**Kick-off: hand-launched twin-propeller surveillance UAV**

A forestry and pipeline patrol service wants a small unmanned aircraft that one ranger can carry to a clearing, throw into the air and land again. Their crews now drive routes that an aircraft could watch in one flight. They will take 60 a year. It is a mid-priced working tool: cost matters, but not before endurance.

**What it has to do**
- Fly for 3 hours on one charge, cruising on 90 W. Their chargers serve 21.6 V lithium-ion packs.
- Weigh 3.8 kg ready to fly, and stall below 12 m/s so that a throw is enough.
- Survive a 4 g pull-up.
- Land on open grass, with no runway or net, sinking at 1.2 m/s.
- Span no more than 2.8 m. No packed piece may be longer than 1.6 m, because it travels in an estate car.
- Be ready to fly in ten minutes, with one person working.

**What it carries**
- Their own low-light camera: body 44 x 42 x 36 mm, with a 30 mm lens standing 14 mm out of it, 130 g, four M2.5 threads on a 20 mm square. It looks down and must be held steady through 20° of roll and pitch each way, both at once.
- Six marker lights, spread along and across the underside, so that people on the ground can read its attitude.

**Use and care**
- It flies in light rain.
- Whatever protects the camera will get scratched. A ranger must be able to change it in the field without opening the aircraft.
- The battery must be cut off by hand from at least 300 mm behind the propellers.

**Who makes it**
We are a small shop for light plastic, sheet and turned parts. We have no composite lay-up, and hard moulds will not pay back on 60 aircraft a year.

**Design reasoning**

**What three hours and a thrown start demand**

1. **Energy.** Three hours at 90 W is 270 Wh. I take an 18-cell lithium-ion pack of 15 Ah: 21.6 × 15 = 324 Wh in 1.3 kg. A lithium-polymer pack at about 160 Wh/kg would weigh 2.0 kg. The pack allows 324 / 3 = 108 W, so with a new pack flown empty, cruise may miss its figure by a fifth.

2. **Loads.** I size for 4.3 kg, because my mass estimate runs over the target.
   - Pull-up: 4 × 42.2 = 169 N of lift, or 84 N on each half wing at 0.56 m, so 47 N m at the centre.
   - Landing: I take 1.5 m/s for margin. With about 11 mm of give, 4.3 × 1.5² / 0.0114 = 850 N.
   - Slide: the pack pushes forward at an assumed 5 g, 1.3 × 49 = 64 N.

3. **Wing area.** At a lift coefficient of 1.2, a 12 m/s stall needs 0.40 m². I take 0.54 m² on a 2.5 m span, which stalls at about 10.3 m/s.

**Where the wing comes apart**

4. **Two joints, not one.** A wing split in the middle puts its joint under the full 47 N m, where the pod's screws and plug also sit. An 816 mm centre panel moves the joints out to 20 N m each. A 4.76 × 12 mm blade of 7075 aluminium then sees 20,000 / (4.76 × 12² / 6) = 175 MPa; at the centre it would see 410 MPa. Two pins set the incidence, a tongue with one screw holds the panel on, and a floating connector mates by itself.

5. **Spar.** Carbon strips of 12 × 1.5 mm lie 23.4 mm apart on a plywood web: 47 / 0.0234 = 2,000 N, or 110 MPa.

**A smooth wing without lay-up**

6. **Thin sheet on foam.** Sintered nylon skins at 0.8 mm would weigh about 0.72 kg on the centre and mid panels. ASA sheet of 0.3 mm weighs 0.29 kg and its foam cores 0.175 kg. The cores support the sheet nearly everywhere, since it would ripple between ribs. The section is flat-bottomed, so the lower skins stay flat and only the upper ones are wrapped, hot, round the nose.

7. **Pod.** Two mirrored ASA shells, 0.75 mm thick, are vacuum-formed and meet on the centre plane. The wing's saddle cuts an 86 × 238 mm opening in their back, so four square carbon tubes carry the boom's bending along it to the main bulkhead.

**Landing on the camera's window**

8. **A ring as the skid.** A dome below the belly would see further sideways but meet the ground first, and retracting it costs a lift and mass. I keep the camera inside, behind a flat pane. The acetal ring round the pane is the lowest point, and its 5 mm sole keeps the pane off the ground. Four plywood struts stand over the ring's skirt and take 213 N each to the deck in a level landing; tail-low, the rear two take about 425 N each. Four screws in the ring's flanks release ring and pane from outside.

9. **Steadying.** Two direct-drive motors turn the camera ±25°. A 5 mm imbalance of the 0.21 kg that the roll motor turns needs 0.21 × 9.81 × 0.005 = 0.010 N m; each motor holds 0.03. Gel mounts carry the gimbal, and snubber posts catch it in a landing.

**Two propellers beside a wide pod**

10. **Drives.** Each 250 mm propeller takes 0.2 N m at 10,000 rpm, which is 209 W from a 300 W motor whose own bearings carry the propeller. At the 0.3 N m peak a 500 rpm/V motor draws 0.3 / 0.0191 = 16 A; two, with about 4 A for the other rails, make 36 A, under the pack's 40 A fuse. The propellers turn opposite ways. At ±207 mm their tips clear the pod by about 9 mm and the ground by 51 mm. In a banked landing the wing touches first, at about 13°; a blade would touch at 17°.

**Moving the tail from the middle**

11. **V-tail.** A low tailplane would drag in grass. Two panels at 40° stay above it and still need only two servos. Servos at the tail would put 41 g another 802 mm aft, and the pack would have to move 25 mm forward to balance them. They sit just behind the wing's rear screws instead and drive carbon pushrods in nylon sleeves.

12. **Servo torque.** In a 25 m/s dive an aileron needs about 383 Pa × 0.017 m² × 0.052 m × 0.25 = 0.085 N m. Its linkage gives 0.19 N m continuously. The ruddervators are smaller and get 0.26.

**Power that can be cut from behind**

13. **Main key.** A loop plug in the pack's lead sits on the back, 409 mm behind the propellers.

14. **Wiring.** Motor power and throttle signals run ahead of the spar, the leads of servos and marker lights behind it. Each servo has its own fused branch, so one short leaves the other three live. Air hoses run from the nose and belly ports to the airspeed sensor and flight controller.

**Making, at 60 a year**
- Laser-cut plywood: frames, webs, deck, struts. Tabs and notches locate most of the pod's.
- Laser-cut ASA: flat skins, and blanks for wrapping. Panel edges are straight so that a sheet will wrap.
- Vacuum forming: pod shells, on simple tools.
- Sintered PA12: ribs with sockets, tips, control surfaces, nacelles, seats. Walls are about 0.8 mm or more, and closed hollows get powder holes.
- Turning: firewalls, backplates, snubber posts, static ports, window ring.
- Laser-cut and once-bent aluminium: gimbal brackets.
- Bought: motors, propellers, servos, pack, electronics, carbon stock, cores ready cut.

**Assembly and service**
1. Bond each spar to its ribs and thread the harness into the bare frame.
2. Lower the cores over it, spring on the wrapped skins, then bond the flat ones.
3. Fit nacelles, motors, ailerons and servos.
4. Build the boom, pushrods and tail on the bench.
5. Join the pod's frames, trays and boom, then close the shells round them.
6. Fit window, gimbal, battery and hatch.
7. In the field: four wing screws, two panel screws, and the key last.

To change packs, pull the key, undo four thumb screws, unplug and unstrap the pack, lift its nose 3° and draw it out forward. The hatch lies between the propellers, so the key goes back only when it is shut. The window lies there too, so the key is also pulled before its ring is unscrewed. The pack's stops stay set. They adjust by ±5 mm, which moves the balance 1.3 / 4.3 × 5 = 1.5 mm.

**Check against the brief**
- Endurance, 3 h: to be tested; 3.6 h if cruise takes 90 W and the pack is new. At 80% of its capacity it holds 259 Wh, under the 270 needed, so reserve and replacement age have to be set.
- Cruise on 90 W: to be tested.
- 21.6 V pack: met.
- Mass, 3.8 kg: missed. The estimate is 4.3 kg, the price of thermoplastic skins and sintered fittings. A pack with a third fewer cells would save most of the excess but hold only 216 Wh, too little for three hours, so I ask the buyer: is 4.3 kg acceptable?
- Stall below 12 m/s: about 10.3 by calculation, to be tested.
- 4 g: blade (175 MPa, yield about 500) and spar strips (110 MPa, compressive strength roughly 1,000) have margin; sintered sockets and glue lines to be tested.
- Landing at 1.2 m/s: loads taken at 1.5; buckling of the rear struts to be worked out, the 11 mm of give measured, then tested.
- Span 2.8 m: met, 2.5 m.
- Longest packed piece 1.6 m: met, 1.42 m. The tail does not come off.
- Ready in ten minutes: to be tested.
- Camera through 20° on both axes: met on its centre line, where the 25 mm beam reaches 43 mm of the window's 45 mm radius. The edge of a wide picture, and how still it is held, are to be tested. At 25° on both axes the ring cuts into the view, so the aircraft surveys by flying past and cannot hold a point from a tight circle.
- Six marker lights: met; nose, boom and four under the wing.
- Light rain: seals and drains provided, to be tested.
- Window changed from outside: met. The tail's wearing shoe is glued and is a workshop job.
- Cut-off 300 mm behind the propellers: met, 409 mm.
- Price: not costed.

Still open: the blades do not fold, so grass over 51 mm can reach them. I ask the buyer how long it stands; if longer, folding blades must go in. The thrower's hand, at the balance point, is only about 150 mm behind the blades. The flight controller therefore needs a start logic, not in the model yet, that keeps both motors stopped until 0.3 s after the push of the throw has ended, when at 10 m/s the aircraft is 3 m from the hand. An airspeed under 8 m/s, as after a throw broken off, keeps them stopped. A wind above 8 m/s would defeat that limit, so a ground speed under 4 m/s, from the satellite receiver, keeps them stopped too, though its reading lags a little. A throw broken off into a strong wind has to be tested. At 10 m/s the aircraft is just below its stall, so the height lost before the motors pull has to be worked out, then tested. The aileron linkage keeps an estimated 1° of play; whether that allows flutter at 25 m/s is to be worked out.

I will not release the aircraft for throwing until the delayed motor start has passed these tests. The release also waits for the buyer's answers on mass and grass.

design.py (build123d, millimetres) builds the pieces and their assembly, and ends with product, the parts list, where each made piece names the folder of its shop programs. Its other words: bodies: what moves as one, the first standing still; joins: how the copies of a body hold; joints: a tree, each at 0 in the pose drawn; loops: pins that close a linkage; cables: drawn only; order: each copy with the way it comes from, and how far; show: about six seconds of the product at work; yearly: how many are made in a year; spec: the ratings, loads, sizes and flows of such a product; drives: what moves each axis; tools: tool points with their payload; balances: it walks, flies, swims or balances. Part 1 of 5:

FILE: design.py
"""Hand-launched twin-propeller surveillance UAV: five-panel high wing, teardrop pod, V-tail, stabilised belly camera.

x runs along the span (+x is the left wing), y aft from the nose, z up from the window ring."""
import functools
import math

from build123d import *


LEFT, RIGHT = 1, -1
SIDES = {"left": LEFT, "right": RIGHT}
BOND = 0.1  # glue line
SLIP = 0.3  # play of a rod, tube or disc in a sintered or laser-cut hole
SHELL = 0.8  # least wall of the sintered pieces
PLY = 3  # frames

# Wing. A panel's own origin lies under its leading edge, on the flat underside.
WING_Y, WING_Z = 332, 152
CENTRE_HALF, ROOT_CHORD = 408, 257
MID_SPAN, MID_CHORD, MID_LEAD, DIHEDRAL = 633, 177, -3, 7.5
TIP_SPAN, TIP_CHORD, TIP_LEAD, TIP_DIHEDRAL = 223, 103, 11, 9
# The section, 10 % thick: tangent arcs (degrees turned, radius in chords) from the flat underside round the nose and over the top
AIRFOIL = [(4, 1.0), (8, 0.26), (18, 0.06), (30, 0.022), (24, 0.014), (21, 0.014), (30, 0.022), (15, 0.085), (10, 0.2), (7, 0.4), (5, 0.7),
           (4, 1.0), (4, 1.35), (3, 1.9), (3, 2.3), (3, 3.0), (3, 4.0)]
SKIN = 0.3
TRAILING_EDGE = 2 * SKIN + BOND
LINING = SKIN + BOND  # how far the frame lies under the outer face
SPAR_ROOT, SPAR_END = 76, 29  # the spar, and the skins' seam under it
SEAM = 0.4
WING_VENT, WING_VENT_Y = (10, 2.5), 89  # a slot in the underside behind each nacelle
SPAR_WEB, REAR_WEB_AHEAD, REAR_WEB, RIB = 2, 12.8, 1.5, 2  # the rear web runs ahead of the aileron's hinge line
CENTRE_CAP, MID_CAP = (12, 1.5), (10, 1)  # pultruded carbon strip
RIB_RIM = 2.6  # round the ribs' windows
CORE_TAIL, CORE_END, CORE_ROOT = 1.5, 392.5, 12  # foam cores: thickness aft, where the centre panel's end and the mid panel's begin
GROOVE_W, GROOVE_H = 9, 13  # the leads lie in grooves in the cores' undersides
POWER_GROOVE, SIGNAL_GROOVE = ((0, 44), (318, 35)), ((0, 110), (346, 136))
INNER_GROOVE, OUTER_GROOVE = ((0, 148), (300, 84)), ((360, 74), (574, 80))
END_PLATE, END_FLANGE, SKIN_END = 1.3, 8, CENTRE_HALF - 5
JOINER_Y, JOINER_T, JOINER_LOW, JOINER_H, JOINER_ARM, JOINER_PLAY = 73, 4.76, 6.5, 12, 80, 0.2
TIP_JOINER_T, TIP_JOINER_LOW, TIP_JOINER_H, TIP_JOINER_END, TIP_JOINER_ARM = 1.52, 2.2, 11, 7, 58
SOCKET_LENGTH, SOCKET_WALL = 84, 1.3
PANEL_PINS, PANEL_PIN_D, PANEL_PIN_L = ((15, 9), (195, 7)), 3, 20
TONGUE_Y, TONGUE_Z, TONGUE_W, TONGUE_H, TONGUE_L, TONGUE_HOLE = 118, 7, 12, 6, 17, 11
TONGUE_LEAD, FUNNEL = 1.5, 1.2  # lead-ins on the tongue, and at the mouths of its pocket and of the pins' holes
PANEL_PLUG, PANEL_PLUG_AT = (18, 7, 9), (146, 11.5)  # six-way self-mating connector: width, height, depth
PANEL_EARS, WING_EARS = ((-13.2, 0), (13.2, 0)), ((12, -9.2), (-12, 9.2))  # the sockets float on two ears, so that they carry no load
FLOAT, EAR_W, EAR_T, EAR_SINK, EAR_COLLAR, EAR_WASHER = 0.5, 7, 1.5, 4.2, 3.6, (6, 0.5, 2.7)
DOWEL_Y, DOWEL_D, DOWEL_L, DOWEL_SEAT = (50, 193), 4, 16, 6  # they find the saddle before the wing's plug does
BOLT_X, BOLT_Y, BOLT_SEAT = 30, (63, 193), 8  # wing screws, 4 x M4 on 60 x 130
WING_PLUG, WING_PLUG_Y = (38, 10, 10), 63.5
LEAD_HOLE_Y, LEAD_HOLE_D, SPAR_HOLE = 32, 9, (22, 12)  # the spar's slot passes the panel sockets end-on, on their leads
ANTENNA_X, ANTENNA_W, ANTENNA_L, ANTENNA_H = 315, 45, 46, 2.6
SHOE_W, SHOE_L, SHOE_H, PAD_NOSE = 56, 52, 3.2, 3.5

# Ailerons, driven from inside the wing
HINGE_AT, HINGE_Z, HINGE_SLOT, WIPER = 0.75, 2.3, 2.5, (-30, 10)
AILERON_FROM, AILERON_TO, AILERON_GAP, AILERON_RANGE = 222, 549, 1, (-12, 20)
AILERON_RIBS = (219, 552)
BRACKETS, LUG_W, LUG_R, HINGE_PIN = (250, 385, 520), 3, 1.7, 1.5
# The hinge rod goes in dry. It is then potted through a hole in the aileron's nose at the horn and at each knuckle; a wider bore keeps the epoxy from the brackets
KNUCKLE, GLUE_AT, GLUE_HOLE, GLUE_TRAP = 14, 10, 1.6, (2.8, 6)
PEG_D, PEG_X, PEG_Z = 2.4, 5, 2.5  # two pegs set each bracket in the rear web
LINK_AT, LINK_REACH, HORN_PIN, HORN_T, HORN_FOOT = 347, 60, (-1.5, 6.2), 2.28, (12, 2, 5.6)
BAY_FROM, BAY_TO, BAY_FRONT = 299, 361, 62
COVER_SCREWS, COVER_SINK = ((304.5, 67.5), (355.5, 67.5), (304.5, 141), (355.5, 137)), 2.4
# Wing servo, 30 x 30 x 10, and its linkage
SERVO_L, SERVO_H, SERVO_T, SERVO_END, SERVO_NECK = 30, 30, 10, 5.5, 3.5
SERVO_LUGS, SERVO_LUG_T, SERVO_ARM, ARM_T, SEAT_T, SERVO_Z = 37, 1.5, 6.5, 2.4, 1.2, 6.7
SERVO_PLUG, SERVO_PLUG_AT, TAIL_PLUG_AT = (8, 5, 10), (320, 121), (23.5, 512)  # each servo unplugs beside it: in its bay, or on the avionics tray
CLEVIS_L, CLEVIS_W, CLEVIS_R, CLEVIS_FORK, CLEVIS_SEAT, ROD_D = 18, 5.2, 2.3, 4.8, 9, 2  # snap clevis M2: half a turn sets a link by 0.2
COUPLER_THREAD, COUPLER_D, COUPLER_L = 14, 2.8, 25  # the threaded end of a carbon pushrod
EYE_D, LUG_HOLE = 2.03, 1.53  # sized in a jig: to turn on a clevis's pin, and to turn a hinge rod in

# Pod and boom: station y, half width, belly, back
POD = [(0, 14, 64, 70), (9, 27, 50, 83), (35, 46, 31, 105), (80, 65, 14, 131), (150, 85, 4, 152), (240, 97, 3, 158), (340, 92, 11, 152), (450, 77, 31, 149),
       (570, 60, 52, 148), (700, 47, 67, 146), (850, 37, 77, 140), (1050, 26, 82, 130), (1400, 16, 84, 116)]
POD_WALL = 0.75
POD_ROOM = POD_WALL + 0.15  # what is bonded in lies this far under the outer face
FLANGE_T, FLANGE_W, WALL, GAP = 1, 6, 1.2, 0.2  # of what is let into the shells
SHELL_FROM, SHELL_TO = 6, 1280
SEAM_STRIP = (14, 0.5)  # laps both shells inside, between the seats that are let into them
SEAM_STRIPS = {"nose": (15, 85, 1), "back": (672, 1267, 1), "belly": (274, 819, -1), "tail": (895, 1267, -1)}  # from, to, on the back or in the belly
HATCH_Y, HATCH_SIZE, HATCH_LEDGE, COAMING_LIP = 209, (124, 234, 40), 5, 6
HATCH_SCREW_X, HATCH_SCREWS, HATCH_EAR, EAR_REACH = 52, (139, 263), 13, 18  # two pairs, along the edges that the seal would lift
HATCH_SEAL, HATCH_SEAL_INSET, HATCH_SQUEEZE = (3, 2), 0.8, 0.3  # closed-cell foam tape in a groove of the ledge
HATCH_PAD, HATCH_INSERT, HATCH_NUT_SINK = 2.2, 3, 5  # a thumb screw passes the hatch's insert, and then hangs in it by its waist
BUTTON_Y, BUTTON_Z, BUTTON_D = 545, 144, 7  # arming button
KEY_AT, KEY_TILT, KEY_CAP, KEY_SEAT, KEY_SEAT_Y = (655, 151.5), 30, 9, (30, 40, 6), 645  # main key, on the back, 410 behind the propellers
SADDLE_Y, SADDLE_SIZE = 469, (86, 238, 26)
AIR_WAY = (22, 41)  # cooling air enters the saddle's front corners and leaves at its rear ones, sheltered by the wing: from x, to x
DRAIN_X, DRAIN_Y, DRAIN_D = 5, (128, 270), 3  # let out the rain that comes in with the cooling air
LIMBER_X, LIMBER_D = 8, 7  # notches in the foot of every frame let it run to them
PORT_X, PORT_Y, PORT_D = 26, 453, 5
PORT_HEAD, PORT_STEM, PORT_LENGTH, PORT_NECK, PORT_BARB = 0.6, 3, 7, (2.5, 3), 1.5
PITOT_Z = 67
# Frames, decks and boom liner
DECK_Z, DECK_FROM, DECK_WELL = 91, 58, (51, 138, 262, 42, 292)  # the well: half width, from, to, then its narrower end
FLOOR_FRAMES = (114, 300)
STRUT_X, STRUT_T, STRUT_FOOT, STRUT_TOE, STRUT_HEAD, STRUT_TAB = 32, 4, (44, 50), 23, 18, (84, 88)  # four struts take the landing from the window ring to the deck
MAIN_BULKHEAD, REAR_BULKHEAD, BOOM_BULKHEAD, BOOM_FORMERS = 385, 532, 600, (780, 1040)
BULKHEAD_RIM, BULKHEAD_BAR, CROSS_WEB, TAB = 10, 120, 1.6, 12
# Four square carbon tubes, bonded along the shells, carry the tail's bending from the liner's formers past the saddle's opening to the main bulkhead
LONGERON, LONGERON_BORE, LONGERON_L, LONGERON_ANGLES, LONGERON_PAD = 4, 3, 400, {"upper": 27, "lower": -55}, 22
TAIL_Z = 100
LINER_D, LINER_WALL, LINER_FROM, LINER_TO = 28, 0.5, 597, 1297
SLEEVE_D, SLEEVE_BORE, SLEEVE_FROM, SLEEVE_L, GUIDES = 4, 3, 608, 684, range(612, 1285, 96)  # each pushrod runs in a sleeve from end to end
TRAY_Y, TRAY_SIZE, TRAY_NOTCH, TRAY_SCREWS = 211, (112, 182, 16), 15.5, ((44, 128), (-44, 128), (49, 284), (-49, 284))
BATTERY, BATTERY_Y, PAD_T, STRAPS, STRAP = (76, 192, 44), 278, 1, (205, 281), (16, 1)
BATTERY_R, REST_W, REST_H, REST_T, REST_SCREW_X, REST_SCREW_Y, REST_FLOOR = 6, 56, 20, 3, 44, 365, 1.8
MAIN_PLUG, MAIN_PLUG_Y, MAIN_PITCH = (10, 21, 21), 143, 11  # XT90: the live pack has the shrouded socket, the aircraft the pins
STOP_X, STOP_Y, STOP_H, STOP_FLOOR, STOP_WALL, STOP_PLAY = 12, 168, 10.5, 2.2, 1.6, 0.6  # the battery's front stop, which stays in when packs are changed
STOP_TRIM = 5  # how far stop and rest can be set each way
BATTERY_TILT, BATTERY_DRAW, BATTERY_ROOM = 3, 62, 2.8  # the pack's nose is lifted over the stop and it is drawn forward, under the coaming
RECEIVER, RECEIVER_Y, AIR_SENSOR = (36, 36, 12), 84, (18, 22, 8)
AVIONICS_Z = 70
POWER_BOARD, POWER_Y, POWER_HOLES, BOARD_T, STAND = (70, 72), 438, (62, 64), 1.6, 7
POWER_PLUGS = {"battery": (0, -29), "left motor": (18, -30), "right motor": (-18, -30), "5 V": (-18.5, 31.5), "6 V": (1, 31.5), "12 V": (20, 31), "sense": (-31, -17),
               "fan": (-18, 20.9)}
AUTOPILOT_Y, AUTOPILOT_HOLES = 496, 30.5  # the 30.5 mm pattern of flight controllers
SIDE_UNIT, SIDE_UNIT_AT = (28, 58, 12), (51, 426)
FAN, FAN_T, FAN_HOLES, FAN_THREAD = 25, 10, ((-10, -10), (10, 10)), 5  # one on each unit's heat sink

# Belly window
WINDOW_Y, RING_D, RING_CHAMFER, WINDOW_D = 198, 118, 1, 90
RING_SOLE, RING_STEP, RING_H, RING_WALL, RING_LEAD = 5, 6, 14, 2.5, 0.4  # the ring is the landing skid: a cup whose sole keeps the pane off the ground
RING_SCREW_Z, RING_SCREW_ANGLES, RING_INSERT, RING_BOSS = 10, (30, 150, 210, 330), (3.5, 4), 7.4  # flush in its flanks: ring and pane come off from outside
PANE_D, PANE_SEAT, PANE_T, GASKET_T, COLLAR_FLOOR, COLLAR_LEDGE = 100, 100.8, 2, 3, 2.2, 1.6
WEEP_D, WEEP_Z, WEEP_ANGLE = 2, 7.2, 50  # drains the pane aft, through a gap in the gasket
# Camera gimbal
GIMBAL_Z, GIMBAL_RANGE, ROLL_X = 51, (-25, 25), 11  # the roll axis lies off centre, where camera and pitch motor balance
CAMERA, CAMERA_TOP, LENS_D, LENS_L, CAMERA_SCREWS = (44, 42, 36), 20, 30, 14, 20
GIMBAL_MOTOR_D, GIMBAL_MOTOR_H, STATOR_SCREWS, ROTOR_SCREWS = 28, 17, 16, 12
BRACKET_T, YOKE_T, PLATE_T, BEND_R, CRADLE_X, YOKE_Y = 1.52, 1.9, 2.28, 2.5, 26.5, 38
DAMPER_D, DAMPER_H, DAMPER_X, DAMPER_Y, DAMPER_PLATE, DAMPER_NUT = 10, 12, 43, 44, 1, 4.3
# Four snubber posts rise from the gimbal's plate through the tray without touching it; in a landing their heads catch on rubber, before the lens can reach the pane
SNUBBER_X, SNUBBER_Y, SNUBBER_D, SNUBBER_HEAD, SNUBBER_THREAD, SNUBBER_PAD, SNUBBER_PLAY = 45, 30, 5, (11, 1.5), 5, 2, 1.2
GIMBAL_BUSH, PLATE_BUSH = (6, 1.5), (6, 2.2)  # line the cables' hole in each bracket: hole, length
GIMBAL_BOARD, GIMBAL_BOARD_Y, PLATE_WINDOW, PLATE_WINDOW_Y, PLATE_LEG = (44, 24, 6), -43, (72, 68, 8), 4, 60
GIMBAL_STOP, STUD_R, STUD_D, STUD_L, BUFFER, PRONG_W = 30, 19.5, 3, 22, (5, 6, 3), 4  # each axis ends where a prong meets a buffered stud

# Marker modules
MODULE, MODULE_H, DOME, DOME_H, MODULE_LENS = (62, 50, 2), 3.5, (58, 46), 2.2, 27
MODULE_GASKET, SQUEEZE, MODULE_COLLAR = 1.5, 1 / 3, 4.6  # closed-cell foam, squeezed until the collars round the screws seat
LENS_T, MODULE_BOSS_H, PILOT = 2, 7, 1.7
MODULE_SCREWS, MODULE_BOARD, MODULE_BOARD_T, MODULE_POCKET, MODULE_BOSS = (53, 41), (36, 28), 1, (22, 16), 5.5
INNER_MODULE, OUTER_MODULE = (376, 125), (602, 81)
NOSE_MODULE, NOSE_MODULE_TILT, BOOM_MODULE = (71, 19.5), 20, (857, 81)

# Propeller drives. Nacelle: station y, half width, underside, top
THRUST_X, THRUST_Z, PROP_Y, PROP_D, PROP_ANGLE = 207, 176, 246, 250, 32
NACELLE = [(254.5, 19, 157, 195), (270, 21, 155, 197), (290, 22.5, 153.5, 198.5), (314, 23, 151, 199), (335, 22, 149, 198), (355, 19, 148, 195),
           (375, 14, 149, 190), (392, 8.5, 151, 184), (404, 4, 158, 177)]
NACELLE_WALL, NACELLE_VENT_Y, NACELLE_DRAIN_Y, NACELLE_DRAIN_D = 0.9, 338, 352, 2
SCOOP = [(262, 12, 186, 204), (276, 12, 185, 203.5), (294, 8, 185, 198)]  # rams cooling air onto the motor; rows as the nacelle's
LID_Y, LID_SIZE, LID_SCREWS, LID_LEDGE = 332, (22, 72, 6), (300, 364), 2  # over the controller and its plug
SPINNER, SPINNER_NOSE = [(60, 12), (11, 106)], 229  # tangent arcs from the tip: degrees turned, radius
BLADE = [(6, 8, 50), (20, 9, 48), (24, 22, 42), (50, 20, 26), (85, 16, 16), (115, 11, 12), (123, 8, 11), (PROP_D / 2, 3, 11)]  # radius, chord, angle
BLADE_RAKE = 4
HUB_D, HUB_T, BACKPLATE_D, BACKPLATE_T, SPINNER_SCREWS = 16, 8, 32, 3, 23
MOTOR_D, MOTOR_H, MOTOR_STUD, MOTOR_SCREWS, MOTOR_SHAFT = 34, 28, 19, 19, 5  # 2814 outrunner, M3 on a 19 mm cross
FIREWALL_D, FIREWALL_T, FIREWALL_VENTS, FIREWALL_SCREW_R = 35.6, 6, 24, 21.8
VENT_BUSH = (7, FIREWALL_T)  # lines the vent that the phase leads pass: hole, length
ESC, ESC_Y, ESC_Z, ESC_PLUG = (17, 30, 7), 319, 177, (12, 5.5, 8)

# V-tail: distance from the boom's axis, leading edge, trailing edge
TAIL = [(20, 1289, 1422), (60, 1289, 1420), (110, 1291, 1416), (160, 1295, 1411), (205, 1302, 1404), (240, 1310, 1397), (268, 1322, 1389), (284, 1335, 1380),
        (292, 1350, 1368)]
TAIL_DIHEDRAL, TAIL_THICK, TAIL_END, DOME_KNUCKLE = 40, 0.085, 1386, 11
TAIL_HINGE, RUDDERVATOR_TO, TAIL_LUGS, TAIL_RANGE = 1370, 258, (34, 140, 245), (-20, 20)
TAIL_RODS = ((1316, 4, 150), (1349, 3, 100))  # station, diameter, length
TAIL_RIBS, TAIL_ROD_FOOT, CONE_TO, DOME_FROM = (62, 104, 154, 205), 6, 1361, 1373
TAIL_VENTS, RUDDERVATOR_VENTS = (50, 84, 124, 180, 224, 253), (70, 124, 180, 232)  # powder is blown out through the hinge's faces
TAIL_SHOE, TAIL_SHOE_HEEL, TAIL_SHOE_PEGS, TAIL_SOLE = (10, 42, 4), 6, (1334, 1346), 3  # a low wearing shoe on the cone's thick belly keeps the cap off the ground
PUSHROD_AT, LEVER, STUB_D, TAIL_SERVO_Y = 6.5, 8.5, 8, 568

LOW, HIGH = (Align.CENTER, Align.CENTER, Align.MIN), (Align.CENTER, Align.CENTER, Align.MAX)
CUT, KEEP = Mode.SUBTRACT, Mode.INTERSECT
X, Y, Z = Vector(1, 0, 0), Vector(0, 1, 0), Vector(0, 0, 1)


def sin(degrees):
    return math.sin(math.radians(degrees))


def cos(degrees):
    return math.cos(math.radians(degrees))


def tan(degrees):
    return math.tan(math.radians(degrees))


def block(x0, x1, y0, y1, z0, z1):
    return Solid.make_box(abs(x1 - x0), abs(y1 - y0), abs(z1 - z0), Plane((min(x0, x1), min(y0, y1), min(z0, z1))))


def rod(d, start, way, length):
    return Solid.make_cylinder(d / 2, length, Plane(start, z_dir=way))


def prism(size, grow, z0, z1, y=0):
    """A rounded rectangle (width, length, corner radius), grown all round, from z0 to z1."""
    face = Face.make_rect(size[0] + 2 * grow, size[1] + 2 * grow, Plane((0, y, z0)))
    return Solid.extrude(face.fillet_2d(size[2] + grow, face.vertices()), (0, 0, z1 - z0))


def upright(points, z0=-1, z1=40):
    """What stands on a polygon."""
    return Solid.extrude(Face(Wire.make_polygon([(x, y, z0) for x, y in points])), (0, 0, z1 - z0))


def rounded(points, radius):
    face = Face(Wire.make_polygon(points))
    return face.fillet_2d(radius, face.vertices())


def point(place, x=0, y=0, z=0):
    return (place * Pos(x, y, z)).position


def heading_of(place, way):
    return point(place, *way) - place.position


def frame(origin, z_dir, x_dir=None):
    return Plane(origin, x_dir=x_dir, z_dir=z_dir).location


def smooth(rows):
    """A natural cubic spline through rows: a function of the first column that gives the others."""
    t = [row[0] for row in rows]
    h = [b - a for a, b in zip(t, t[1:])]
    columns = []
    for v in list(zip(*rows))[1:]:
        bow = [0.0] * len(t)
        for k in [*range(1, len(t) - 1)] * 40:
            kink = (v[k + 1] - v[k]) / h[k] - (v[k] - v[k - 1]) / h[k - 1]
            bow[k] = (6 * kink - h[k - 1] * bow[k - 1] - h[k] * bow[k + 1]) / (2 * (h[k - 1] + h[k]))
        columns.append((v, bow))

    def at(s):
        k = min(max(sum(s >= a for a in t) - 1, 0), len(t) - 2)
        a, b = (t[k + 1] - s) / h[k], (s - t[k]) / h[k]
        return [a * v[k] + b * v[k + 1] + ((a**3 - a) * bow[k] + (b**3 - b) * bow[k + 1]) * h[k] ** 2 / 6 for v, bow in columns]
    return at


# ---------------------------------------------------------------- wing section and bodies

def on_arc(y, z, radius, heading):
    return y - radius * sin(heading), z - radius * cos(heading)


def airfoil(lead, chord):
    """The section's arcs as (centre y, centre z, radius, heading, degrees turned)."""
    arcs, y, z, heading = [], 0.0, 0.0, 0
    for turn, radius in AIRFOIL:
        arcs.append((*on_arc(y, z, -radius, heading), radius, heading, turn))
        heading += turn
        y, z = on_arc(*arcs[-1][:3], heading)
    nose = next(a[0] - a[2] for a in arcs if a[3] <= 90 < a[3] + a[4])
    size = (chord + TRAILING_EDGE / tan(heading)) / (y + z / tan(heading) - nose)
    return [(lead + (a - nose) * size, b * size, r * size, h, turn) for a, b, r, h, turn in arcs]


def mid_row(u):
    """Leading edge and chord, u from the mid panel's root; the centre panel is the row at 0 all along."""
    return MID_LEAD * u / MID_SPAN, ROOT_CHORD + (MID_CHORD - ROOT_CHORD) * u / MID_SPAN


def chord_at(u, share):
    lead, chord = mid_row(u)
    return lead + share * chord


def spar_at(u):
    return SPAR_ROOT + (SPAR_END - SPAR_ROOT) * u / MID_SPAN


def rear_at(u):
    return chord_at(u, HINGE_AT) - REAR_WEB_AHEAD


def cap_top(u, aft=0.0):
    """Height of a mid panel's upper spar cap, which follows the skin, so far aft of its front edge."""
    fore, rear = (top_at(u, spar_at(u) + way * MID_CAP[0] / 2, LINING) for way in (-1, 1))
    return fore + (rear - fore) * aft / MID_CAP[0]


def top_at(u, y, inset=0.0):
    """Height of the upper face, or of what lies inset under it."""
    arcs = [a for a in airfoil(*mid_row(u)) if a[3] >= 105]
    a, b, r, *_ = next((a for a in arcs if y <= on_arc(a[0], a[1], a[2] - inset, a[3] + a[4])[0]), arcs[-1])
    return b + math.sqrt((r - inset) ** 2 - (y - a) ** 2)


def section_arcs(row, inset):
    return [Edge.make_three_point_arc(*[on_arc(y, z, r - inset, h + turn * f) for f in (0, 0.5, 1)]) for y, z, r, h, turn in airfoil(*row)]


def wing_section(row, inset=0.0, tail=TRAILING_EDGE):
    """The section in XY, drawn in by inset and cut off where it is tail thick."""
    arcs = section_arcs(row, inset)
    start, end = arcs[0] @ 0, arcs[-1] @ 1
    aft = end.X + (end.Y - inset - tail) / tan(sum(turn for turn, _ in AIRFOIL))
    return Face(Wire([*arcs, *Wire.make_polygon([end, (aft, inset + tail), (aft, inset), start], close=False).edges()]))


def skin_section(row, seam):
    """The wrapped skin: from the seam under the spar, round the nose, to the trailing edge."""
    outer, inner = section_arcs(row, 0), section_arcs(row, SKIN)
    edge = Vector(sum(row), TRAILING_EDGE)
    back = Wire.make_polygon([outer[-1] @ 1, edge, edge + (inner[-1] @ 1 - outer[-1] @ 1), inner[-1] @ 1], close=False)
    lip = Wire.make_polygon([outer[0] @ 0, (seam, 0), (seam, SKIN), inner[0] @ 0], close=False)
    return Face(Wire([*outer, *inner, *back.edges(), *lip.edges()]))


def centre_body(x0, x1, inset=0.0, tail=TRAILING_EDGE):
    return Solid.extrude(Plane.YZ.offset(x0) * wing_section(mid_row(0), inset, tail), (x1 - x0, 0, 0))


def mid_body(u0, u1, inset=0.0, tail=TRAILING_EDGE):
    return Solid.make_loft([(Plane.YZ.offset(u) * wing_section(mid_row(u), inset, tail)).outer_wire() for u in (u0, u1)], ruled=True)


def tip_body(start, end, inset=0.0, tail=TRAILING_EDGE):
    """Between two shares of the tip's span, from the mid panel's outer end."""
    def section(f):
        row = (MID_LEAD + (TIP_LEAD - MID_LEAD) * f, MID_CHORD + (TIP_CHORD - MID_CHORD) * f)
        return (Rot(0, -TIP_DIHEDRAL, 0) * Pos(f * TIP_SPAN) * Rot(0, TIP_DIHEDRAL, 0) * (Plane.YZ * wing_section(row, inset, tail))).outer_wire()
    return Solid.make_loft([section(start), section(end)], ruled=True)


WING = Pos(0, WING_Y, WING_Z)
HINGE_SWEEP = math.degrees(math.atan2(chord_at(0, HINGE_AT) - chord_at(MID_SPAN, HINGE_AT), MID_SPAN))
SPAR_SWEEP = math.degrees(math.atan2(SPAR_ROOT - SPAR_END, MID_SPAN))


def joint(side):
    """The mid panel's origin, seen from the centre panel's."""
    return Pos(side * CENTRE_HALF) * Rot(0, -side * DIHEDRAL, 0)


def mid(side):
    return WING * joint(side)


def hinge(u, side=LEFT):
    """On the aileron's axis in the mid panel: x along the axis, y aft."""
    return Pos(side * u, chord_at(u, HINGE_AT), HINGE_Z) * Rot(0, 0, -side * HINGE_SWEEP)


# ---------------------------------------------------------------- pod, nacelle and tail bodies

POD_CURVE = smooth([(math.sqrt(y + 3), *row) for y, *row in POD])
NACELLE_CURVE = smooth(NACELLE)
TAIL_CURVE = smooth([(-math.sqrt(TAIL[-1][0] + 2 - s), *row) for s, *row in TAIL])


def drawn_in(curve, y, inset):
    """Half width, underside and top of a body at y, inset square to its face."""
    return [v + way * inset * math.hypot(1, (b - a) / 0.2) for v, a, b, way in zip(curve(y), curve(y - 0.1), curve(y + 0.1), (-1, 1, -1))]


def pod_row(y, inset=0.0):
    return drawn_in(lambda at: POD_CURVE(math.sqrt(at + 3)), y, inset)


def belly_at(x, y, inset=0.0, way=-1):
    """Height of the pod's belly; of its back, with way 1."""
    half, low, high = pod_row(y, inset)
    return (low + high) / 2 + way * (high - low) / 2 * math.sqrt(1 - (x / half) ** 2)


def oval(y, half, low, high, seam):
    points = [(half * cos(seam + 15 * k), y, (low + high) / 2 + (high - low) / 2 * sin(seam + 15 * k)) for k in range(24)]
    return Wire([Edge.make_spline(points, periodic=True, parameters=list(range(25)))])


def pod_stations(y0, y1):
    a, b = math.sqrt(y0 + 3), math.sqrt(y1 + 3)
    count = max(round((b - a) * 1.3), 6)
    return [(a + (b - a) * k / count) ** 2 - 3 for k in range(count + 1)]


def pod_body(y0, y1, inset=0.0, seam=90):
    return Solid.make_loft([oval(y, *pod_row(y, inset), seam) for y in pod_stations(y0, y1)])


def pod_side(y, inset):
    """The left half of the pod's section, from the belly's seam to the back's."""
    half, low, high = pod_row(y, inset)
    points = [(BOND + (half - BOND) * sin(12 * k), y, (low + high) / 2 - (high - low) / 2 * cos(12 * k)) for k in range(16)]
    pace = half * math.radians(12)
    return Edge.make_spline(points, [(pace, 0, 0), (-pace, 0, 0)], parameters=list(range(16)), scale=False)


def nacelle_body(y0, y1, inset=0.0):
    return Solid.make_loft([oval(y, *drawn_in(NACELLE_CURVE, y, inset), 90) for y in [y0 + (y1 - y0) * k / 14 for k in range(15)]])


def tail_row(s):
    return TAIL_CURVE(-math.sqrt(TAIL[-1][0] + 2 - s))


def tail_half(s, y):
    """Half the tail's thickness: a symmetrical four-digit section on a trailing edge that can be sintered."""
    lead, trail = tail_row(s)
    f = min(max((y - lead) / (trail - lead), 0), 1)
    return 5 * TAIL_THICK * (trail - lead) * (0.2969 * f**0.5 - 0.126 * f - 0.3516 * f**2 + 0.2843 * f**3 - 0.1036 * f**4) + 0.45 * f**0.5


def tail_section(s):
    lead, trail = tail_row(s)
    ys = [lead + (trail - lead) * (k / 10) ** 2 for k in range(11)]
    points = [(s, y, tail_half(s, y)) for y in ys[:0:-1]] + [(s, y, -tail_half(s, y)) for y in ys]
    return Wire([Edge.make_spline(points, parameters=list(range(21))), Edge.make_line(points[-1], points[0])])


def tail_stations(s0, s1, count):
    end = TAIL[-1][0] + 2
    return [end - (math.sqrt(end - s0) * (1 - k / count) + math.sqrt(end - s1) * k / count) ** 2 for k in range(count + 1)]


@functools.cache
def tail_body():
    return Solid.make_loft([tail_section(s) for s in tail_stations(TAIL[0][0], TAIL[-1][0], 20)])


def tail(side):
    """A tail panel's frame: x out along the panel, y aft; z is up on the left and down on the right."""
    return Pos(0, 0, TAIL_Z) * Rot(0, -90 + side * (90 - TAIL_DIHEDRAL), 0)


def nose_arcs(arcs, tip, inset):
    """Tangent arcs (degrees turned, radius) that start square to the Y axis at tip and fall away from it; drawn in by inset."""
    edges, x, y, heading = [], 0.0, tip, 0
    for turn, radius in arcs:
        x, y = x - radius * sin(heading), y - radius * cos(heading)
        edges.append(Edge.make_three_point_arc(*[(x + (radius - inset) * sin(a), y + (radius - inset) * cos(a)) for a in (heading, heading + turn / 2, heading + turn)]))
        heading += turn
        x, y = x + radius * sin(heading), y + radius * cos(heading)
    return edges


def dome_body(inset=0.0):
    """The boom's round end, about Y through the origin: a crown and a knuckle."""
    back, depth = pod_row(DOME_FROM)[0] - DOME_KNUCKLE, TAIL_END - DOME_FROM
    crown = (back**2 + depth**2 - DOME_KNUCKLE**2) / (2 * (depth - DOME_KNUCKLE))
    turn = math.degrees(math.asin(back / (crown - DOME_KNUCKLE)))
    arcs = nose_arcs([(turn, crown), (90 - turn, DOME_KNUCKLE)], TAIL_END, inset)
    sides = Wire.make_polygon([arcs[-1] @ 1, (pod_row(CONE_TO)[0] - inset, CONE_TO - inset), (0, CONE_TO - inset), arcs[0] @ 0], close=False)
    return Solid.revolve(Face(Wire([*arcs, *sides.edges()])), 360, Axis.Y)


def spinner_body(inset=0.0):
    """About Z, which points forward from the propeller's plane."""
    arcs = nose_arcs(SPINNER, PROP_Y - SPINNER_NOSE, inset)
    end = arcs[-1] @ 1
    return Solid.revolve(Plane.XZ * Face(Wire([*arcs, *Wire.make_polygon([end, (0, end.Y), arcs[0] @ 0], close=False).edges()])), 360, Axis.Z)


def blade(side):
    """One blade along +X, its leading edge ahead in the turn that takes the outer blade down."""
    def section(radius, chord, angle):
        thick, rake = (4.5, 0) if radius < BLADE[2][0] else (max(0.12 * chord, 0.8), BLADE_RAKE)
        points = [(-chord / 2 * cos(a), thick / 2 * sin(a) * (1 + 0.3 * cos(a))) for a in range(0, 360, 30)]
        return Wire([Edge.make_spline([(radius, side * (c * cos(angle) + t * sin(angle)), t * cos(angle) - c * sin(angle) - rake)
                                       for c, t in points], periodic=True, parameters=list(range(13)))])
    curve = smooth(BLADE[2:-1])
    rows = [*BLADE[:2], *[(r, *curve(r)) for r in range(BLADE[2][0], BLADE[-2][0] + 1, 11)], BLADE[-1]]
    return Solid.make_loft([section(*row) for row in rows], ruled=True)


def thrust(side, y, turn=0):
    """On a propeller's axis: z points forward, x to the left, turned by turn."""
    return frame((side * THRUST_X, y, THRUST_Z), (0, -1, 0), (cos(turn), 0, sin(turn)))


# A module's origin lies on its seat, with z into the aircraft and x along its long side; its lead comes from -x.
NOSE_SEAT = Pos(0, *NOSE_MODULE) * Rot(-NOSE_MODULE_TILT, 0, 0) * Rot(0, 0, -90)
BOOM_SEAT = Pos(0, *BOOM_MODULE) * Rot(0, 0, 90)
MODULES = [NOSE_SEAT, BOOM_SEAT, *[WING * Pos(side * INNER_MODULE[0], INNER_MODULE[1]) * Rot(0, 0, 90 - 90 * side) for side in SIDES.values()],
           *[mid(side) * Pos(side * OUTER_MODULE[0], OUTER_MODULE[1]) * Rot(0, 0, 90 - 90 * side) for side in SIDES.values()]]
MODULE_CORNERS = [(a * MODULE_SCREWS[0] / 2, b * MODULE_SCREWS[1] / 2) for a in (-1, 1) for b in (-1, 1)]


# ---------------------------------------------------------------- marker modules

def make_module_housing():
    seat = -MODULE_GASKET * (1 - SQUEEZE)
    face = seat - MODULE_H
    with BuildPart() as housing:
        add(prism(MODULE, 0, face, seat))
        with BuildSketch(Plane.XY.offset(face)):
            Ellipse(DOME[0] / 2, DOME[1] / 2)
        with BuildSketch(Plane.XY.offset(face - DOME_H)):
            Ellipse(MODULE_LENS / 2 + 2, MODULE_LENS / 2 + 1.5)
        loft()
        add(rod(MODULE_LENS + SLIP, (0, 0, face - DOME_H), Z, LENS_T + BOND), mode=CUT)
        add(rod(MODULE_LENS - 3, (0, 0, seat), -Z, MODULE_H + DOME_H), mode=CUT)
        add(prism((*MODULE_BOARD, 1), GAP, seat - MODULE_BOARD_T, seat), mode=CUT)  # the board's bed
        add(prism((*MODULE_BOARD, 4), -1.5, face + SHELL, seat), mode=CUT)  # room for its parts
        for a in (-1, 1):  # lightening pockets
            add(prism((MODULE_SCREWS[0] - 9, 6.5, 1), 0, face + SHELL, seat, a * (MODULE[1] / 2 - 5.5)), mode=CUT)
            add(Pos(a * (MODULE[0] / 2 - 6.5)) * prism((8.5, MODULE_SCREWS[1] - 9, 1), 0, face + SHELL, seat), mode=CUT)
        for x, y in MODULE_CORNERS:  # sunk screws
            add(rod(MODULE_COLLAR, (x, y, seat), Z, -seat))
            add([rod(2.5, (x, y, face), Z, -face), rod(4.8, (x, y, face), Z, MODULE_H / 2)], mode=CUT)
    return housing.part


def make_module_lens():
    with BuildPart() as lens:
        Cylinder(MODULE_LENS / 2, LENS_T, align=LOW)
    return lens.part


def make_marker_board():
    with BuildPart() as board:
        with BuildSketch():
            RectangleRounded(*MODULE_BOARD, 1)
        extrude(amount=MODULE_BOARD_T)
    return board.part


def module_openings(hole=2.6):
    """What a module needs through its seat: the way for its plug, and four screw holes."""
    with BuildSketch() as openings:
        RectangleRounded(*MODULE_POCKET, 2)
        with Locations(*MODULE_CORNERS):
            Circle(hole / 2)
    return openings.sketch


def make_module_gasket():
    with BuildPart() as gasket:
        with BuildSketch():
            RectangleRounded(*MODULE)
            add(module_openings(MODULE_COLLAR + GAP), mode=CUT)
        extrude(amount=MODULE_GASKET)
    return gasket.part


def module_bosses(floor):
    return [rod(MODULE_BOSS, (x, y, floor), Z, MODULE_BOSS_H - floor) for x, y in MODULE_CORNERS]


def module_holes():
    return [prism((*MODULE_POCKET, 2), 0, -1, 3), *[rod(PILOT, (x, y, -1), Z, MODULE_BOSS_H + 1 - SHELL - BOND) for x, y in MODULE_CORNERS]]


def module_shelf():
    """Lies on the inside of the lower skin."""
    return [prism(MODULE, 1, LINING, LINING + SHELL), *module_bosses(LINING)]


# ---------------------------------------------------------------- wing: skins

def make_centre_skin():
    with BuildPart() as skin:
        with BuildSketch(Plane.YZ):
            add(skin_section(mid_row(0), SPAR_ROOT - SEAM / 2))
        extrude(amount=SKIN_END, both=True)
        for side in SIDES.values():  # ways for screws and leads
            add([rod(7.8, (side * BOLT_X, y, BOLT_SEAT), Z, 30) for y in BOLT_Y], mode=CUT)
            add(rod(4.5, (side * BOLT_X, BOLT_Y[0], -1), Z, 2), mode=CUT)
            add(rod(LEAD_HOLE_D, (side * THRUST_X, LEAD_HOLE_Y, 10), Z, 30), mode=CUT)
            add(rod(4, (side * ANTENNA_X, LEAD_HOLE_Y, 10), Z, 30), mode=CUT)
            add(rod(6.4, (side * (CENTRE_HALF - TONGUE_HOLE), TONGUE_Y, 10), Z, 30), mode=CUT)
        add(rod(DOWEL_D + 0.5, (0, DOWEL_Y[0], -1), Z, 2), mode=CUT)
        add(prism((*WING_PLUG[:2], 0.5), GAP, -1, 1, WING_PLUG_Y), mode=CUT)
    return skin.part


def make_centre_lower_skin():
    with BuildPart() as skin:
        with BuildSketch():
            with Locations((0, SPAR_ROOT + SEAM / 2)):
                Rectangle(2 * SKIN_END, ROOT_CHORD - SPAR_ROOT - SEAM / 2, align=(Align.CENTER, Align.MIN))
            with Locations((INNER_MODULE[0], INNER_MODULE[1]), (-INNER_MODULE[0], INNER_MODULE[1])):
                add(module_openings(), mode=CUT)
            with Locations((BOLT_X, BOLT_Y[1]), (-BOLT_X, BOLT_Y[1]), (0, DOWEL_Y[1])):
                Circle(4.5 / 2, mode=CUT)
            with Locations(*[(side * THRUST_X, WING_VENT_Y) for side in SIDES.values()]):
                SlotOverall(*WING_VENT, mode=CUT)
        extrude(amount=SKIN / 2, both=True)
    return skin.part


MID_SKIN = (END_PLATE + BOND, MID_SPAN - BOND)
AILERON_NOTCH = [(u, y) for u, ys in ((AILERON_FROM - AILERON_GAP, 1), (AILERON_TO + AILERON_GAP, -1))
                 for y in (ROOT_CHORD, chord_at(u, HINGE_AT) - HINGE_SLOT)[::ys]]


@functools.cache
def make_left_mid_skin():
    with BuildPart() as skin:
        for u in MID_SKIN:
            with BuildSketch(Plane.YZ.offset(u)):
                add(skin_section(mid_row(u), spar_at(u) - SEAM / 2))
        loft(ruled=True)
        with BuildSketch(Plane.XY.offset(-1)):
            add(Face(Wire.make_polygon(AILERON_NOTCH)))
            with Locations((BAY_FROM, BAY_FRONT)):  # servo bay
                Rectangle(BAY_TO - BAY_FROM, ROOT_CHORD - BAY_FRONT, align=Align.MIN)
        extrude(amount=40, dir=Z, mode=CUT)
    return skin.part


def make_right_mid_skin():
    return mirror(make_left_mid_skin(), Plane.YZ)


def make_mid_lower_skin():
    with BuildPart() as skin:
        with BuildSketch():
            Polygon(*[(u, spar_at(u) + SEAM / 2) for u in MID_SKIN], *[(u, chord_at(u, 1)) for u in MID_SKIN[::-1]], align=None)
            Polygon(*AILERON_NOTCH, align=None, mode=CUT)
            with Locations(OUTER_MODULE):
                add(module_openings(), mode=CUT)
        extrude(amount=SKIN / 2, both=True)
    return skin.part


# ---------------------------------------------------------------- wing: frame

CENTRE_WEB_HALF, CENTRE_CAP_TOP = CENTRE_HALF - SOCKET_LENGTH - BOND, top_at(0, SPAR_ROOT - CENTRE_CAP[0] / 2, LINING)
CAP_FROM, CAP_TO, WEB_LAP = END_PLATE + 1, MID_SPAN - 2, CENTRE_CAP_TOP / 2
PILLAR_D, DOWEL_BOSS = 11, 9
REAR_WEB_ENDS = (AILERON_RIBS[0] - RIB / 2, AILERON_RIBS[1] + RIB / 2)


def flat_piece(outline, thickness):
    with BuildPart() as piece:
        extrude(outline, amount=thickness / 2, both=True)
    return piece.part


def root_rib_outline():
    """From one wing screw to the other, lapped halfway into the spar's web and notched for its caps."""
    width, thick = CENTRE_CAP
    fore, aft, floor = SPAR_ROOT + width / 2 + 8, BOLT_Y[1] - PILLAR_D, LINING + RIB_RIM
    with BuildSketch() as outline:
        add(wing_section(mid_row(0), LINING, CORE_TAIL))
        with Locations((BOLT_Y[0], 0)):
            Rectangle(BOLT_Y[1] - BOLT_Y[0], 40, align=Align.MIN, mode=KEEP)
        for y0, y1 in ((fore, (fore + aft) / 2 - 2), ((fore + aft) / 2 + 2, aft)):
            add(rounded([(y0, floor), (y1, floor), *[(y, top_at(0, y, floor)) for y in (y1, y0)]], 2.5), mode=CUT)
        with Locations((SPAR_ROOT, LINING + thick + BOND / 2)):
            Rectangle(width + 2 * GAP, 5, align=(Align.CENTER, Align.MAX), mode=CUT)
        with Locations((SPAR_ROOT, CENTRE_CAP_TOP - thick - BOND / 2)):
            Rectangle(width + 2 * GAP, 5, align=(Align.CENTER, Align.MIN), mode=CUT)
        with Locations((SPAR_ROOT, WEB_LAP)):
            Rectangle(SPAR_WEB + 3 * BOND, 20, align=(Align.CENTER, Align.MIN), mode=CUT)
    return outline.sketch


def aileron_rib(u):
    """Closes the aileron's notch, behind the rear web."""
    with BuildSketch() as outline:
        add(wing_section(mid_row(u + RIB / 2), LINING, CORE_TAIL))
        with Locations((rear_at(u - RIB / 2) + REAR_WEB / 2 + BOND / 2, 0)):
            Rectangle(ROOT_CHORD, 40, align=Align.MIN, mode=KEEP)
    return flat_piece(outline.sketch, RIB)


def make_inner_aileron_rib():
    return aileron_rib(AILERON_RIBS[0])


def make_outer_aileron_rib():
    return aileron_rib(AILERON_RIBS[1])


def web_outline(ends, low, high, sweep=0, steps=1):
    """A web between two stations, under the height high(u)."""
    stations = [ends[1] + (ends[0] - ends[1]) * k / steps for k in range(steps + 1)]
    return Face(Wire.make_polygon([*[(u / cos(sweep), low) for u in ends], *[(u / cos(sweep), high(u)) for u in stations]]))


def make_centre_spar_web():
    edge = CENTRE_CAP[1] + BOND / 2
    with BuildSketch() as outline:
        add(web_outline((-CENTRE_WEB_HALF, CENTRE_WEB_HALF), LINING + edge, lambda x: CENTRE_CAP_TOP - edge))
        with Locations((BOLT_X, WEB_LAP + BOND), (-BOLT_X, WEB_LAP + BOND)):
            Rectangle(RIB + 2 * BOND, 20, align=(Align.CENTER, Align.MAX), mode=CUT)
        with Locations((0, WEB_LAP + 1)):
            SlotOverall(*SPAR_HOLE, mode=CUT)  # for the signal leads
    return flat_piece(outline.sketch, SPAR_WEB)


def make_mid_spar_web():
    def high(u):
        return cap_top(u, (MID_CAP[0] - SPAR_WEB) / 2) - edge

    edge = MID_CAP[1] + BOND / 2
    return flat_piece(web_outline((SOCKET_LENGTH + 2 * BOND, CAP_TO), LINING + edge, high, SPAR_SWEEP, 8), SPAR_WEB)


def make_mid_rear_web():
    def high(u):
        return top_at(u, rear_at(u) + REAR_WEB / 2, LINING)

    def behind(u):
        """Where a station of the hinge line lies along the web."""
        return u / cos(HINGE_SWEEP) - REAR_WEB_AHEAD * sin(HINGE_SWEEP)

    with BuildSketch() as outline:
        add(web_outline(REAR_WEB_ENDS, LINING, high, HINGE_SWEEP))
        Polygon(*[(u / cos(HINGE_SWEEP), high(u) + rise) for u, rise in ((BAY_FROM, -0.7), (BAY_TO, -0.7), (BAY_TO, 1), (BAY_FROM, 1))], align=None, mode=CUT)
        with Locations((behind(LINK_AT) - 2.5, 5.5)):  # the link passes over
            RectangleRounded(CLEVIS_W + 8, 20, 2, align=(Align.CENTER, Align.MIN), mode=CUT)
        with Locations(*[(behind(u) + a * PEG_X, HINGE_Z + PEG_Z) for u in BRACKETS for a in (-1, 1)]):
            Circle((PEG_D + GAP) / 2, mode=CUT)
    return flat_piece(outline.sketch, REAR_WEB)

def make_root_frame():
    """The two ribs that the wing screws pass, with the bridge for the wing's plug and the seats of its dowels."""
    with BuildPart() as root:
        for side in SIDES.values():
            extrude(Plane.YZ.offset(side * BOLT_X) * root_rib_outline(), amount=RIB / 2, both=True)
            for y in BOLT_Y:
                add(rod(PILLAR_D, (side * BOLT_X, y, 0), Z, 30) & centre_body(-2 * BOLT_X, 2 * BOLT_X, LINING))
        add(prism((2 * BOLT_X, WING_PLUG[1] + 2 * WALL, 0.5), 0, LINING, 8, WING_PLUG_Y))
        add([block(-BOLT_X, BOLT_X, BOLT_Y[1] - 3, BOLT_Y[1] + 3, LINING, LINING + 3), block(-3, 3, DOWEL_Y[0], WING_PLUG_Y, LINING, DOWEL_SEAT)])
        add([rod(DOWEL_BOSS, (0, y, LINING), Z, DOWEL_SEAT + 1) for y in DOWEL_Y])
        add([prism((*WING_PLUG[:2], 0.5), BOND, 0, 9, WING_PLUG_Y), *[rod(DOWEL_D + GAP, (0, y, 0), Z, DOWEL_SEAT) for y in DOWEL_Y]], mode=CUT)
        for x, y in [(side * BOLT_X, y) for side in SIDES.values() for y in BOLT_Y]:
            add([rod(4.5, (x, y, 0), Z, 30), rod(7.8, (x, y, BOLT_SEAT), Z, 30)], mode=CUT)
    return root.part


def ear_plan(size, ears, grow, z0, z1):
    """A socket's two ears, each from the middle of its body."""
    roots = [x * (abs(x) < size[0] / 2) for x, _ in ears]
    return [Pos((x + root) / 2) * prism((abs(x - root) + EAR_W, abs(y) + EAR_W, EAR_W / 2 - 0.5), grow, z0, z1, y / 2) for (x, y), root in zip(ears, roots)]


def socket_mount(size, ears):
    """About the mating plane: the mount of a floating socket, its room, the collars that its screws seat on, and their pilot holes."""
    under, back, body = -EAR_SINK - EAR_T - BOND, -size[2] - 2, (*size[:2], 0.6)
    mount = [prism(body, FLOAT + WALL, under - WALL, 0), *ear_plan(size, ears, FLOAT + WALL, under - WALL, 0), *[rod(5.5, (x, y, 0), -Z, -back) for x, y in ears]]
    room = [prism(body, FLOAT, back - 1, 3), *ear_plan(size, ears, FLOAT, under, 3)]
    return mount, room, [rod(EAR_COLLAR, (x, y, under), Z, EAR_T + 2 * BOND) for x, y in ears], [rod(PILOT, (x, y, 0), -Z, 1 - back) for x, y in ears]


def funnel(d, start, way):
    """The lead-in of a pin's hole."""
    return Solid.make_cone(d / 2 + FUNNEL, d / 2, 2 * FUNNEL, Plane(start, z_dir=way))


def joiner_slot(x0, x1, fit):
    """The joiner's pocket, from its flared mouth at x0 to its floor at x1."""
    def section(x, play):
        return Wire.make_rect(JOINER_T + play, JOINER_H + play, Plane((x, JOINER_Y, JOINER_LOW + JOINER_H / 2), x_dir=Y, z_dir=X))
    return Solid.make_loft([section(x0, 1.6), section(x0 + math.copysign(4, x1 - x0), fit), section(x1, fit)], ruled=True)


def joiner_socket(x0, x1, cap, tops):
    half = (JOINER_T + JOINER_PLAY) / 2 + SOCKET_WALL
    side = [(x0, LINING + cap[1] + BOND / 2), (x1, LINING + cap[1] + BOND / 2), (x1, tops[1] - cap[1] - BOND / 2), (x0, tops[0] - cap[1] - BOND / 2)]
    return Solid.extrude(Face(Wire.make_polygon([(x, JOINER_Y - half, z) for x, z in side])), 2 * half * Y)


def cap_ways(x0, x1, cap, top, play=GAP):
    y0, y1 = SPAR_ROOT - cap[0] / 2 - play, SPAR_ROOT + cap[0] / 2 + play
    return [block(x0, x1, y0, y1, 0, LINING + cap[1] + BOND / 2), block(x0, x1, y0, y1, top - cap[1] - BOND / 2, 40)]


def plug_room(x0, x1, grow):
    """Round the panel connector, along the centre panel's x."""
    y, z = PANEL_PLUG_AT
    return block(x0, x1, y - PANEL_PLUG[0] / 2 - grow, y + PANEL_PLUG[0] / 2 + grow, z - PANEL_PLUG[1] / 2 - grow, z + PANEL_PLUG[1] / 2 + grow)


def tongue_room(x0, x1, grow):
    return block(x0, x1, TONGUE_Y - TONGUE_W / 2 - grow, TONGUE_Y + TONGUE_W / 2 + grow, TONGUE_Z - grow, TONGUE_Z + TONGUE_H + grow)


def tongue_taper(x0, x1, grow0, grow1):
    return Solid.make_loft([tongue_room(x, x + 1, grow).faces().sort_by(Axis.X)[0].outer_wire() for x, grow in ((x0, grow0), (x1, grow1))], ruled=True)


def mitre_at(z):
    return CENTRE_HALF - z * tan(DIHEDRAL)


TONGUE_SCREW = Pos(CENTRE_HALF - TONGUE_HOLE, TONGUE_Y, TONGUE_Z + TONGUE_H)
TONGUE_GRIP = 3
PANEL_MATE = frame((mitre_at(PANEL_PLUG_AT[1]), *PANEL_PLUG_AT), X, Y)
STIFFENER = (40, PANEL_PLUG_AT[0], 10, 10 + WALL)  # bridges the gaps that the spar caps leave in the flange


@functools.cache
def make_left_end_rib():
    """Closes the centre panel on the mitre: joiner socket, pin holes, tongue pocket, connector and the module's shelf."""
    def inboard_of(u):
        return joint(LEFT) * block(-2 * SOCKET_LENGTH, u, -20, 2 * ROOT_CHORD, -30, 60)

    flange, module, mouth = SKIN_END - END_FLANGE, Pos(*INNER_MODULE), mitre_at(TONGUE_Z)
    mount, room, collars, pilots = ([PANEL_MATE * solid for solid in solids] for solids in socket_mount(PANEL_PLUG, PANEL_EARS))
    with BuildPart() as rib:
        add([centre_body(SKIN_END + BOND, CENTRE_HALF), centre_body(flange, SKIN_END + BOND, LINING, SHELL)])
        add(centre_body(flange, CENTRE_HALF, LINING + SHELL + BOND, 1) & inboard_of(-END_PLATE), mode=CUT)
        add(cap_ways(flange, SKIN_END + BOND, CENTRE_CAP, CENTRE_CAP_TOP), mode=CUT)
        add(joiner_socket(CENTRE_HALF - SOCKET_LENGTH, CENTRE_HALF, CENTRE_CAP, [CENTRE_CAP_TOP] * 2))
        add(block(flange, CENTRE_HALF, *STIFFENER))
        add([module * solid for solid in module_shelf()])
        add([rod(PANEL_PIN_D + 5, (CENTRE_HALF, y, z), -X, 13) for y, z in PANEL_PINS])
        add([tongue_room(CENTRE_HALF - TONGUE_L - 2, CENTRE_HALF, 1.5), tongue_room(mouth - 5, CENTRE_HALF, 1 + FUNNEL), *mount])
        add(TONGUE_SCREW * rod(8.4, (0, 0, 0), Z, 20) & centre_body(flange - 5, CENTRE_HALF, LINING + BOND))
        add(inboard_of(-BOND), mode=KEEP)
        add(joiner_slot(CENTRE_HALF, CENTRE_HALF - JOINER_ARM - 1, JOINER_PLAY), mode=CUT)
        with BuildSketch(Plane.YZ.offset(CENTRE_HALF)), Locations(*PANEL_PINS):  # the pins set the incidence, the joiner the place along the chord
            SlotCenterToCenter(0.8, PANEL_PIN_D + SLIP)
        extrude(amount=-14, mode=CUT)
        add([funnel(PANEL_PIN_D + SLIP - BOND, (mitre_at(z - 3), y, z), -X) for y, z in PANEL_PINS], mode=CUT)
        add([Pos(0, 0, -BOND) * tongue_room(CENTRE_HALF - TONGUE_L - 0.5, CENTRE_HALF, GAP), tongue_taper(mouth - 3, mouth + BOND, 0, GAP + FUNNEL)], mode=CUT)
        add(room, mode=CUT)
        add(collars)
        add(pilots, mode=CUT)
        add([TONGUE_SCREW * rod(3.4, (0, 0, 0), Z, 20), TONGUE_SCREW * rod(6.2, (0, 0, TONGUE_GRIP), Z, 20)], mode=CUT)
        add([module * solid for solid in module_holes()], mode=CUT)
    return rib.part


def make_right_end_rib():
    return mirror(make_left_end_rib(), Plane.YZ)


@functools.cache
def make_left_root_rib():
    """Closes the mid panel's root. Pins, tongue and connector point along the centre panel, the way the joiner goes in."""
    seen = joint(LEFT).inverse()
    flange, lead = END_PLATE + END_FLANGE, CENTRE_HALF - TONGUE_L + 2 * TONGUE_LEAD
    with BuildPart() as rib:
        add([mid_body(BOND, END_PLATE), mid_body(END_PLATE, flange, LINING, SHELL)])
        add(mid_body(END_PLATE, flange + 1, LINING + SHELL + BOND, 1), mode=CUT)
        add(cap_ways(END_PLATE, flange, MID_CAP, cap_top(flange), 1), mode=CUT)
        add(joiner_socket(END_PLATE, SOCKET_LENGTH, MID_CAP, [cap_top(END_PLATE), cap_top(SOCKET_LENGTH)]))
        add(block(END_PLATE, flange, *STIFFENER))
        add(block(END_PLATE, flange, TONGUE_Y - 2, TONGUE_Y + 2, LINING + SHELL / 2, top_at(flange, TONGUE_Y + 2, LINING + BOND)))  # backs the tongue
        add([seen * rod(PANEL_PIN_D + 3, (mitre_at(z) - 2, y, z), X, 13) for y, z in PANEL_PINS])
        add(seen * plug_room(CENTRE_HALF - 4, CENTRE_HALF + PANEL_PLUG[2] - 1, WALL))
        add(block(BOND, -10, -20, 2 * ROOT_CHORD, -10, 40), mode=CUT)
        add([seen * tongue_room(lead, CENTRE_HALF - 0.5, 0), seen * tongue_taper(CENTRE_HALF - TONGUE_L, lead, -TONGUE_LEAD, 0)])
        add(joiner_slot(0, JOINER_ARM + 1, SLIP), mode=CUT)
        add([seen * rod(PANEL_PIN_D + SLIP, (mitre_at(z) - 2, y, z), X, PANEL_PIN_L / 2 + 2) for y, z in PANEL_PINS], mode=CUT)
        add(seen * plug_room(CENTRE_HALF - 4, CENTRE_HALF + PANEL_PLUG[2], BOND), mode=CUT)
        add(seen * TONGUE_SCREW * rod(4, (0, 0, 0), -Z, TONGUE_H), mode=CUT)  # for an M3 insert
    return rib.part


def make_right_root_rib():
    return mirror(make_left_root_rib(), Plane.YZ)


def make_joiner():
    low, high = JOINER_LOW, JOINER_LOW + JOINER_H
    kinks = [(-z * tan(DIHEDRAL / 2), z) for z in (low, high)]
    outer = [(JOINER_ARM * cos(DIHEDRAL) - z * sin(DIHEDRAL), JOINER_ARM * sin(DIHEDRAL) + z * cos(DIHEDRAL)) for z in (low, high)]
    with BuildSketch() as outline:
        Polygon((-JOINER_ARM, low), kinks[0], *outer, kinks[1], (-JOINER_ARM, high), align=None)
        fillet(outline.vertices().filter_by(lambda v: abs(v.X) > 10), 3)  # lead-in
    return flat_piece(outline.sketch, JOINER_T)


def tip_joiner_outline():
    """About the tip's joint, in the plane of the spar's web; both arms taper."""
    low, high, rise = TIP_JOINER_LOW, TIP_JOINER_LOW + TIP_JOINER_H, tan(TIP_DIHEDRAL) * TIP_JOINER_ARM * cos(SPAR_SWEEP)
    return Face(Wire.make_polygon([(-TIP_JOINER_ARM, low), (0, low), (TIP_JOINER_ARM, low + rise), (TIP_JOINER_ARM, low + rise + TIP_JOINER_END), (0, high),
                                   (-TIP_JOINER_ARM, low + TIP_JOINER_END)]))


def make_tip_joiner():
    """Bonded to the spar's web and into the tip."""
    with BuildSketch() as outline:
        add(tip_joiner_outline())
        fillet(outline.vertices().filter_by(lambda v: abs(v.X) > 10), 2)  # lead-in
    return flat_piece(outline.sketch, TIP_JOINER_T)


TIP_JOINER_Y = SPAR_END + (SPAR_WEB + TIP_JOINER_T) / 2 + BOND


def tip_windows(x, *shares):
    """Through a rib of the tip, x from its joint, between pairs of shares of the chord."""
    f, rim = x / cos(TIP_DIHEDRAL) / TIP_SPAN, SHELL + RIB_RIM - 1
    lead, chord, floor = MID_LEAD + (TIP_LEAD - MID_LEAD) * f, MID_CHORD + (TIP_CHORD - MID_CHORD) * f, x * tan(TIP_DIHEDRAL)
    outlines = [[(a, rim), (b, rim), *[(c, top_at(0, c * ROOT_CHORD) * chord / ROOT_CHORD - rim) for c in (b, (a + b) / 2, a)]] for a, b in shares]
    return [Solid.extrude(Face(Wire.make_polygon([(x - 1, lead + c * chord, floor + z) for c, z in outline])), 4 * X) for outline in outlines]
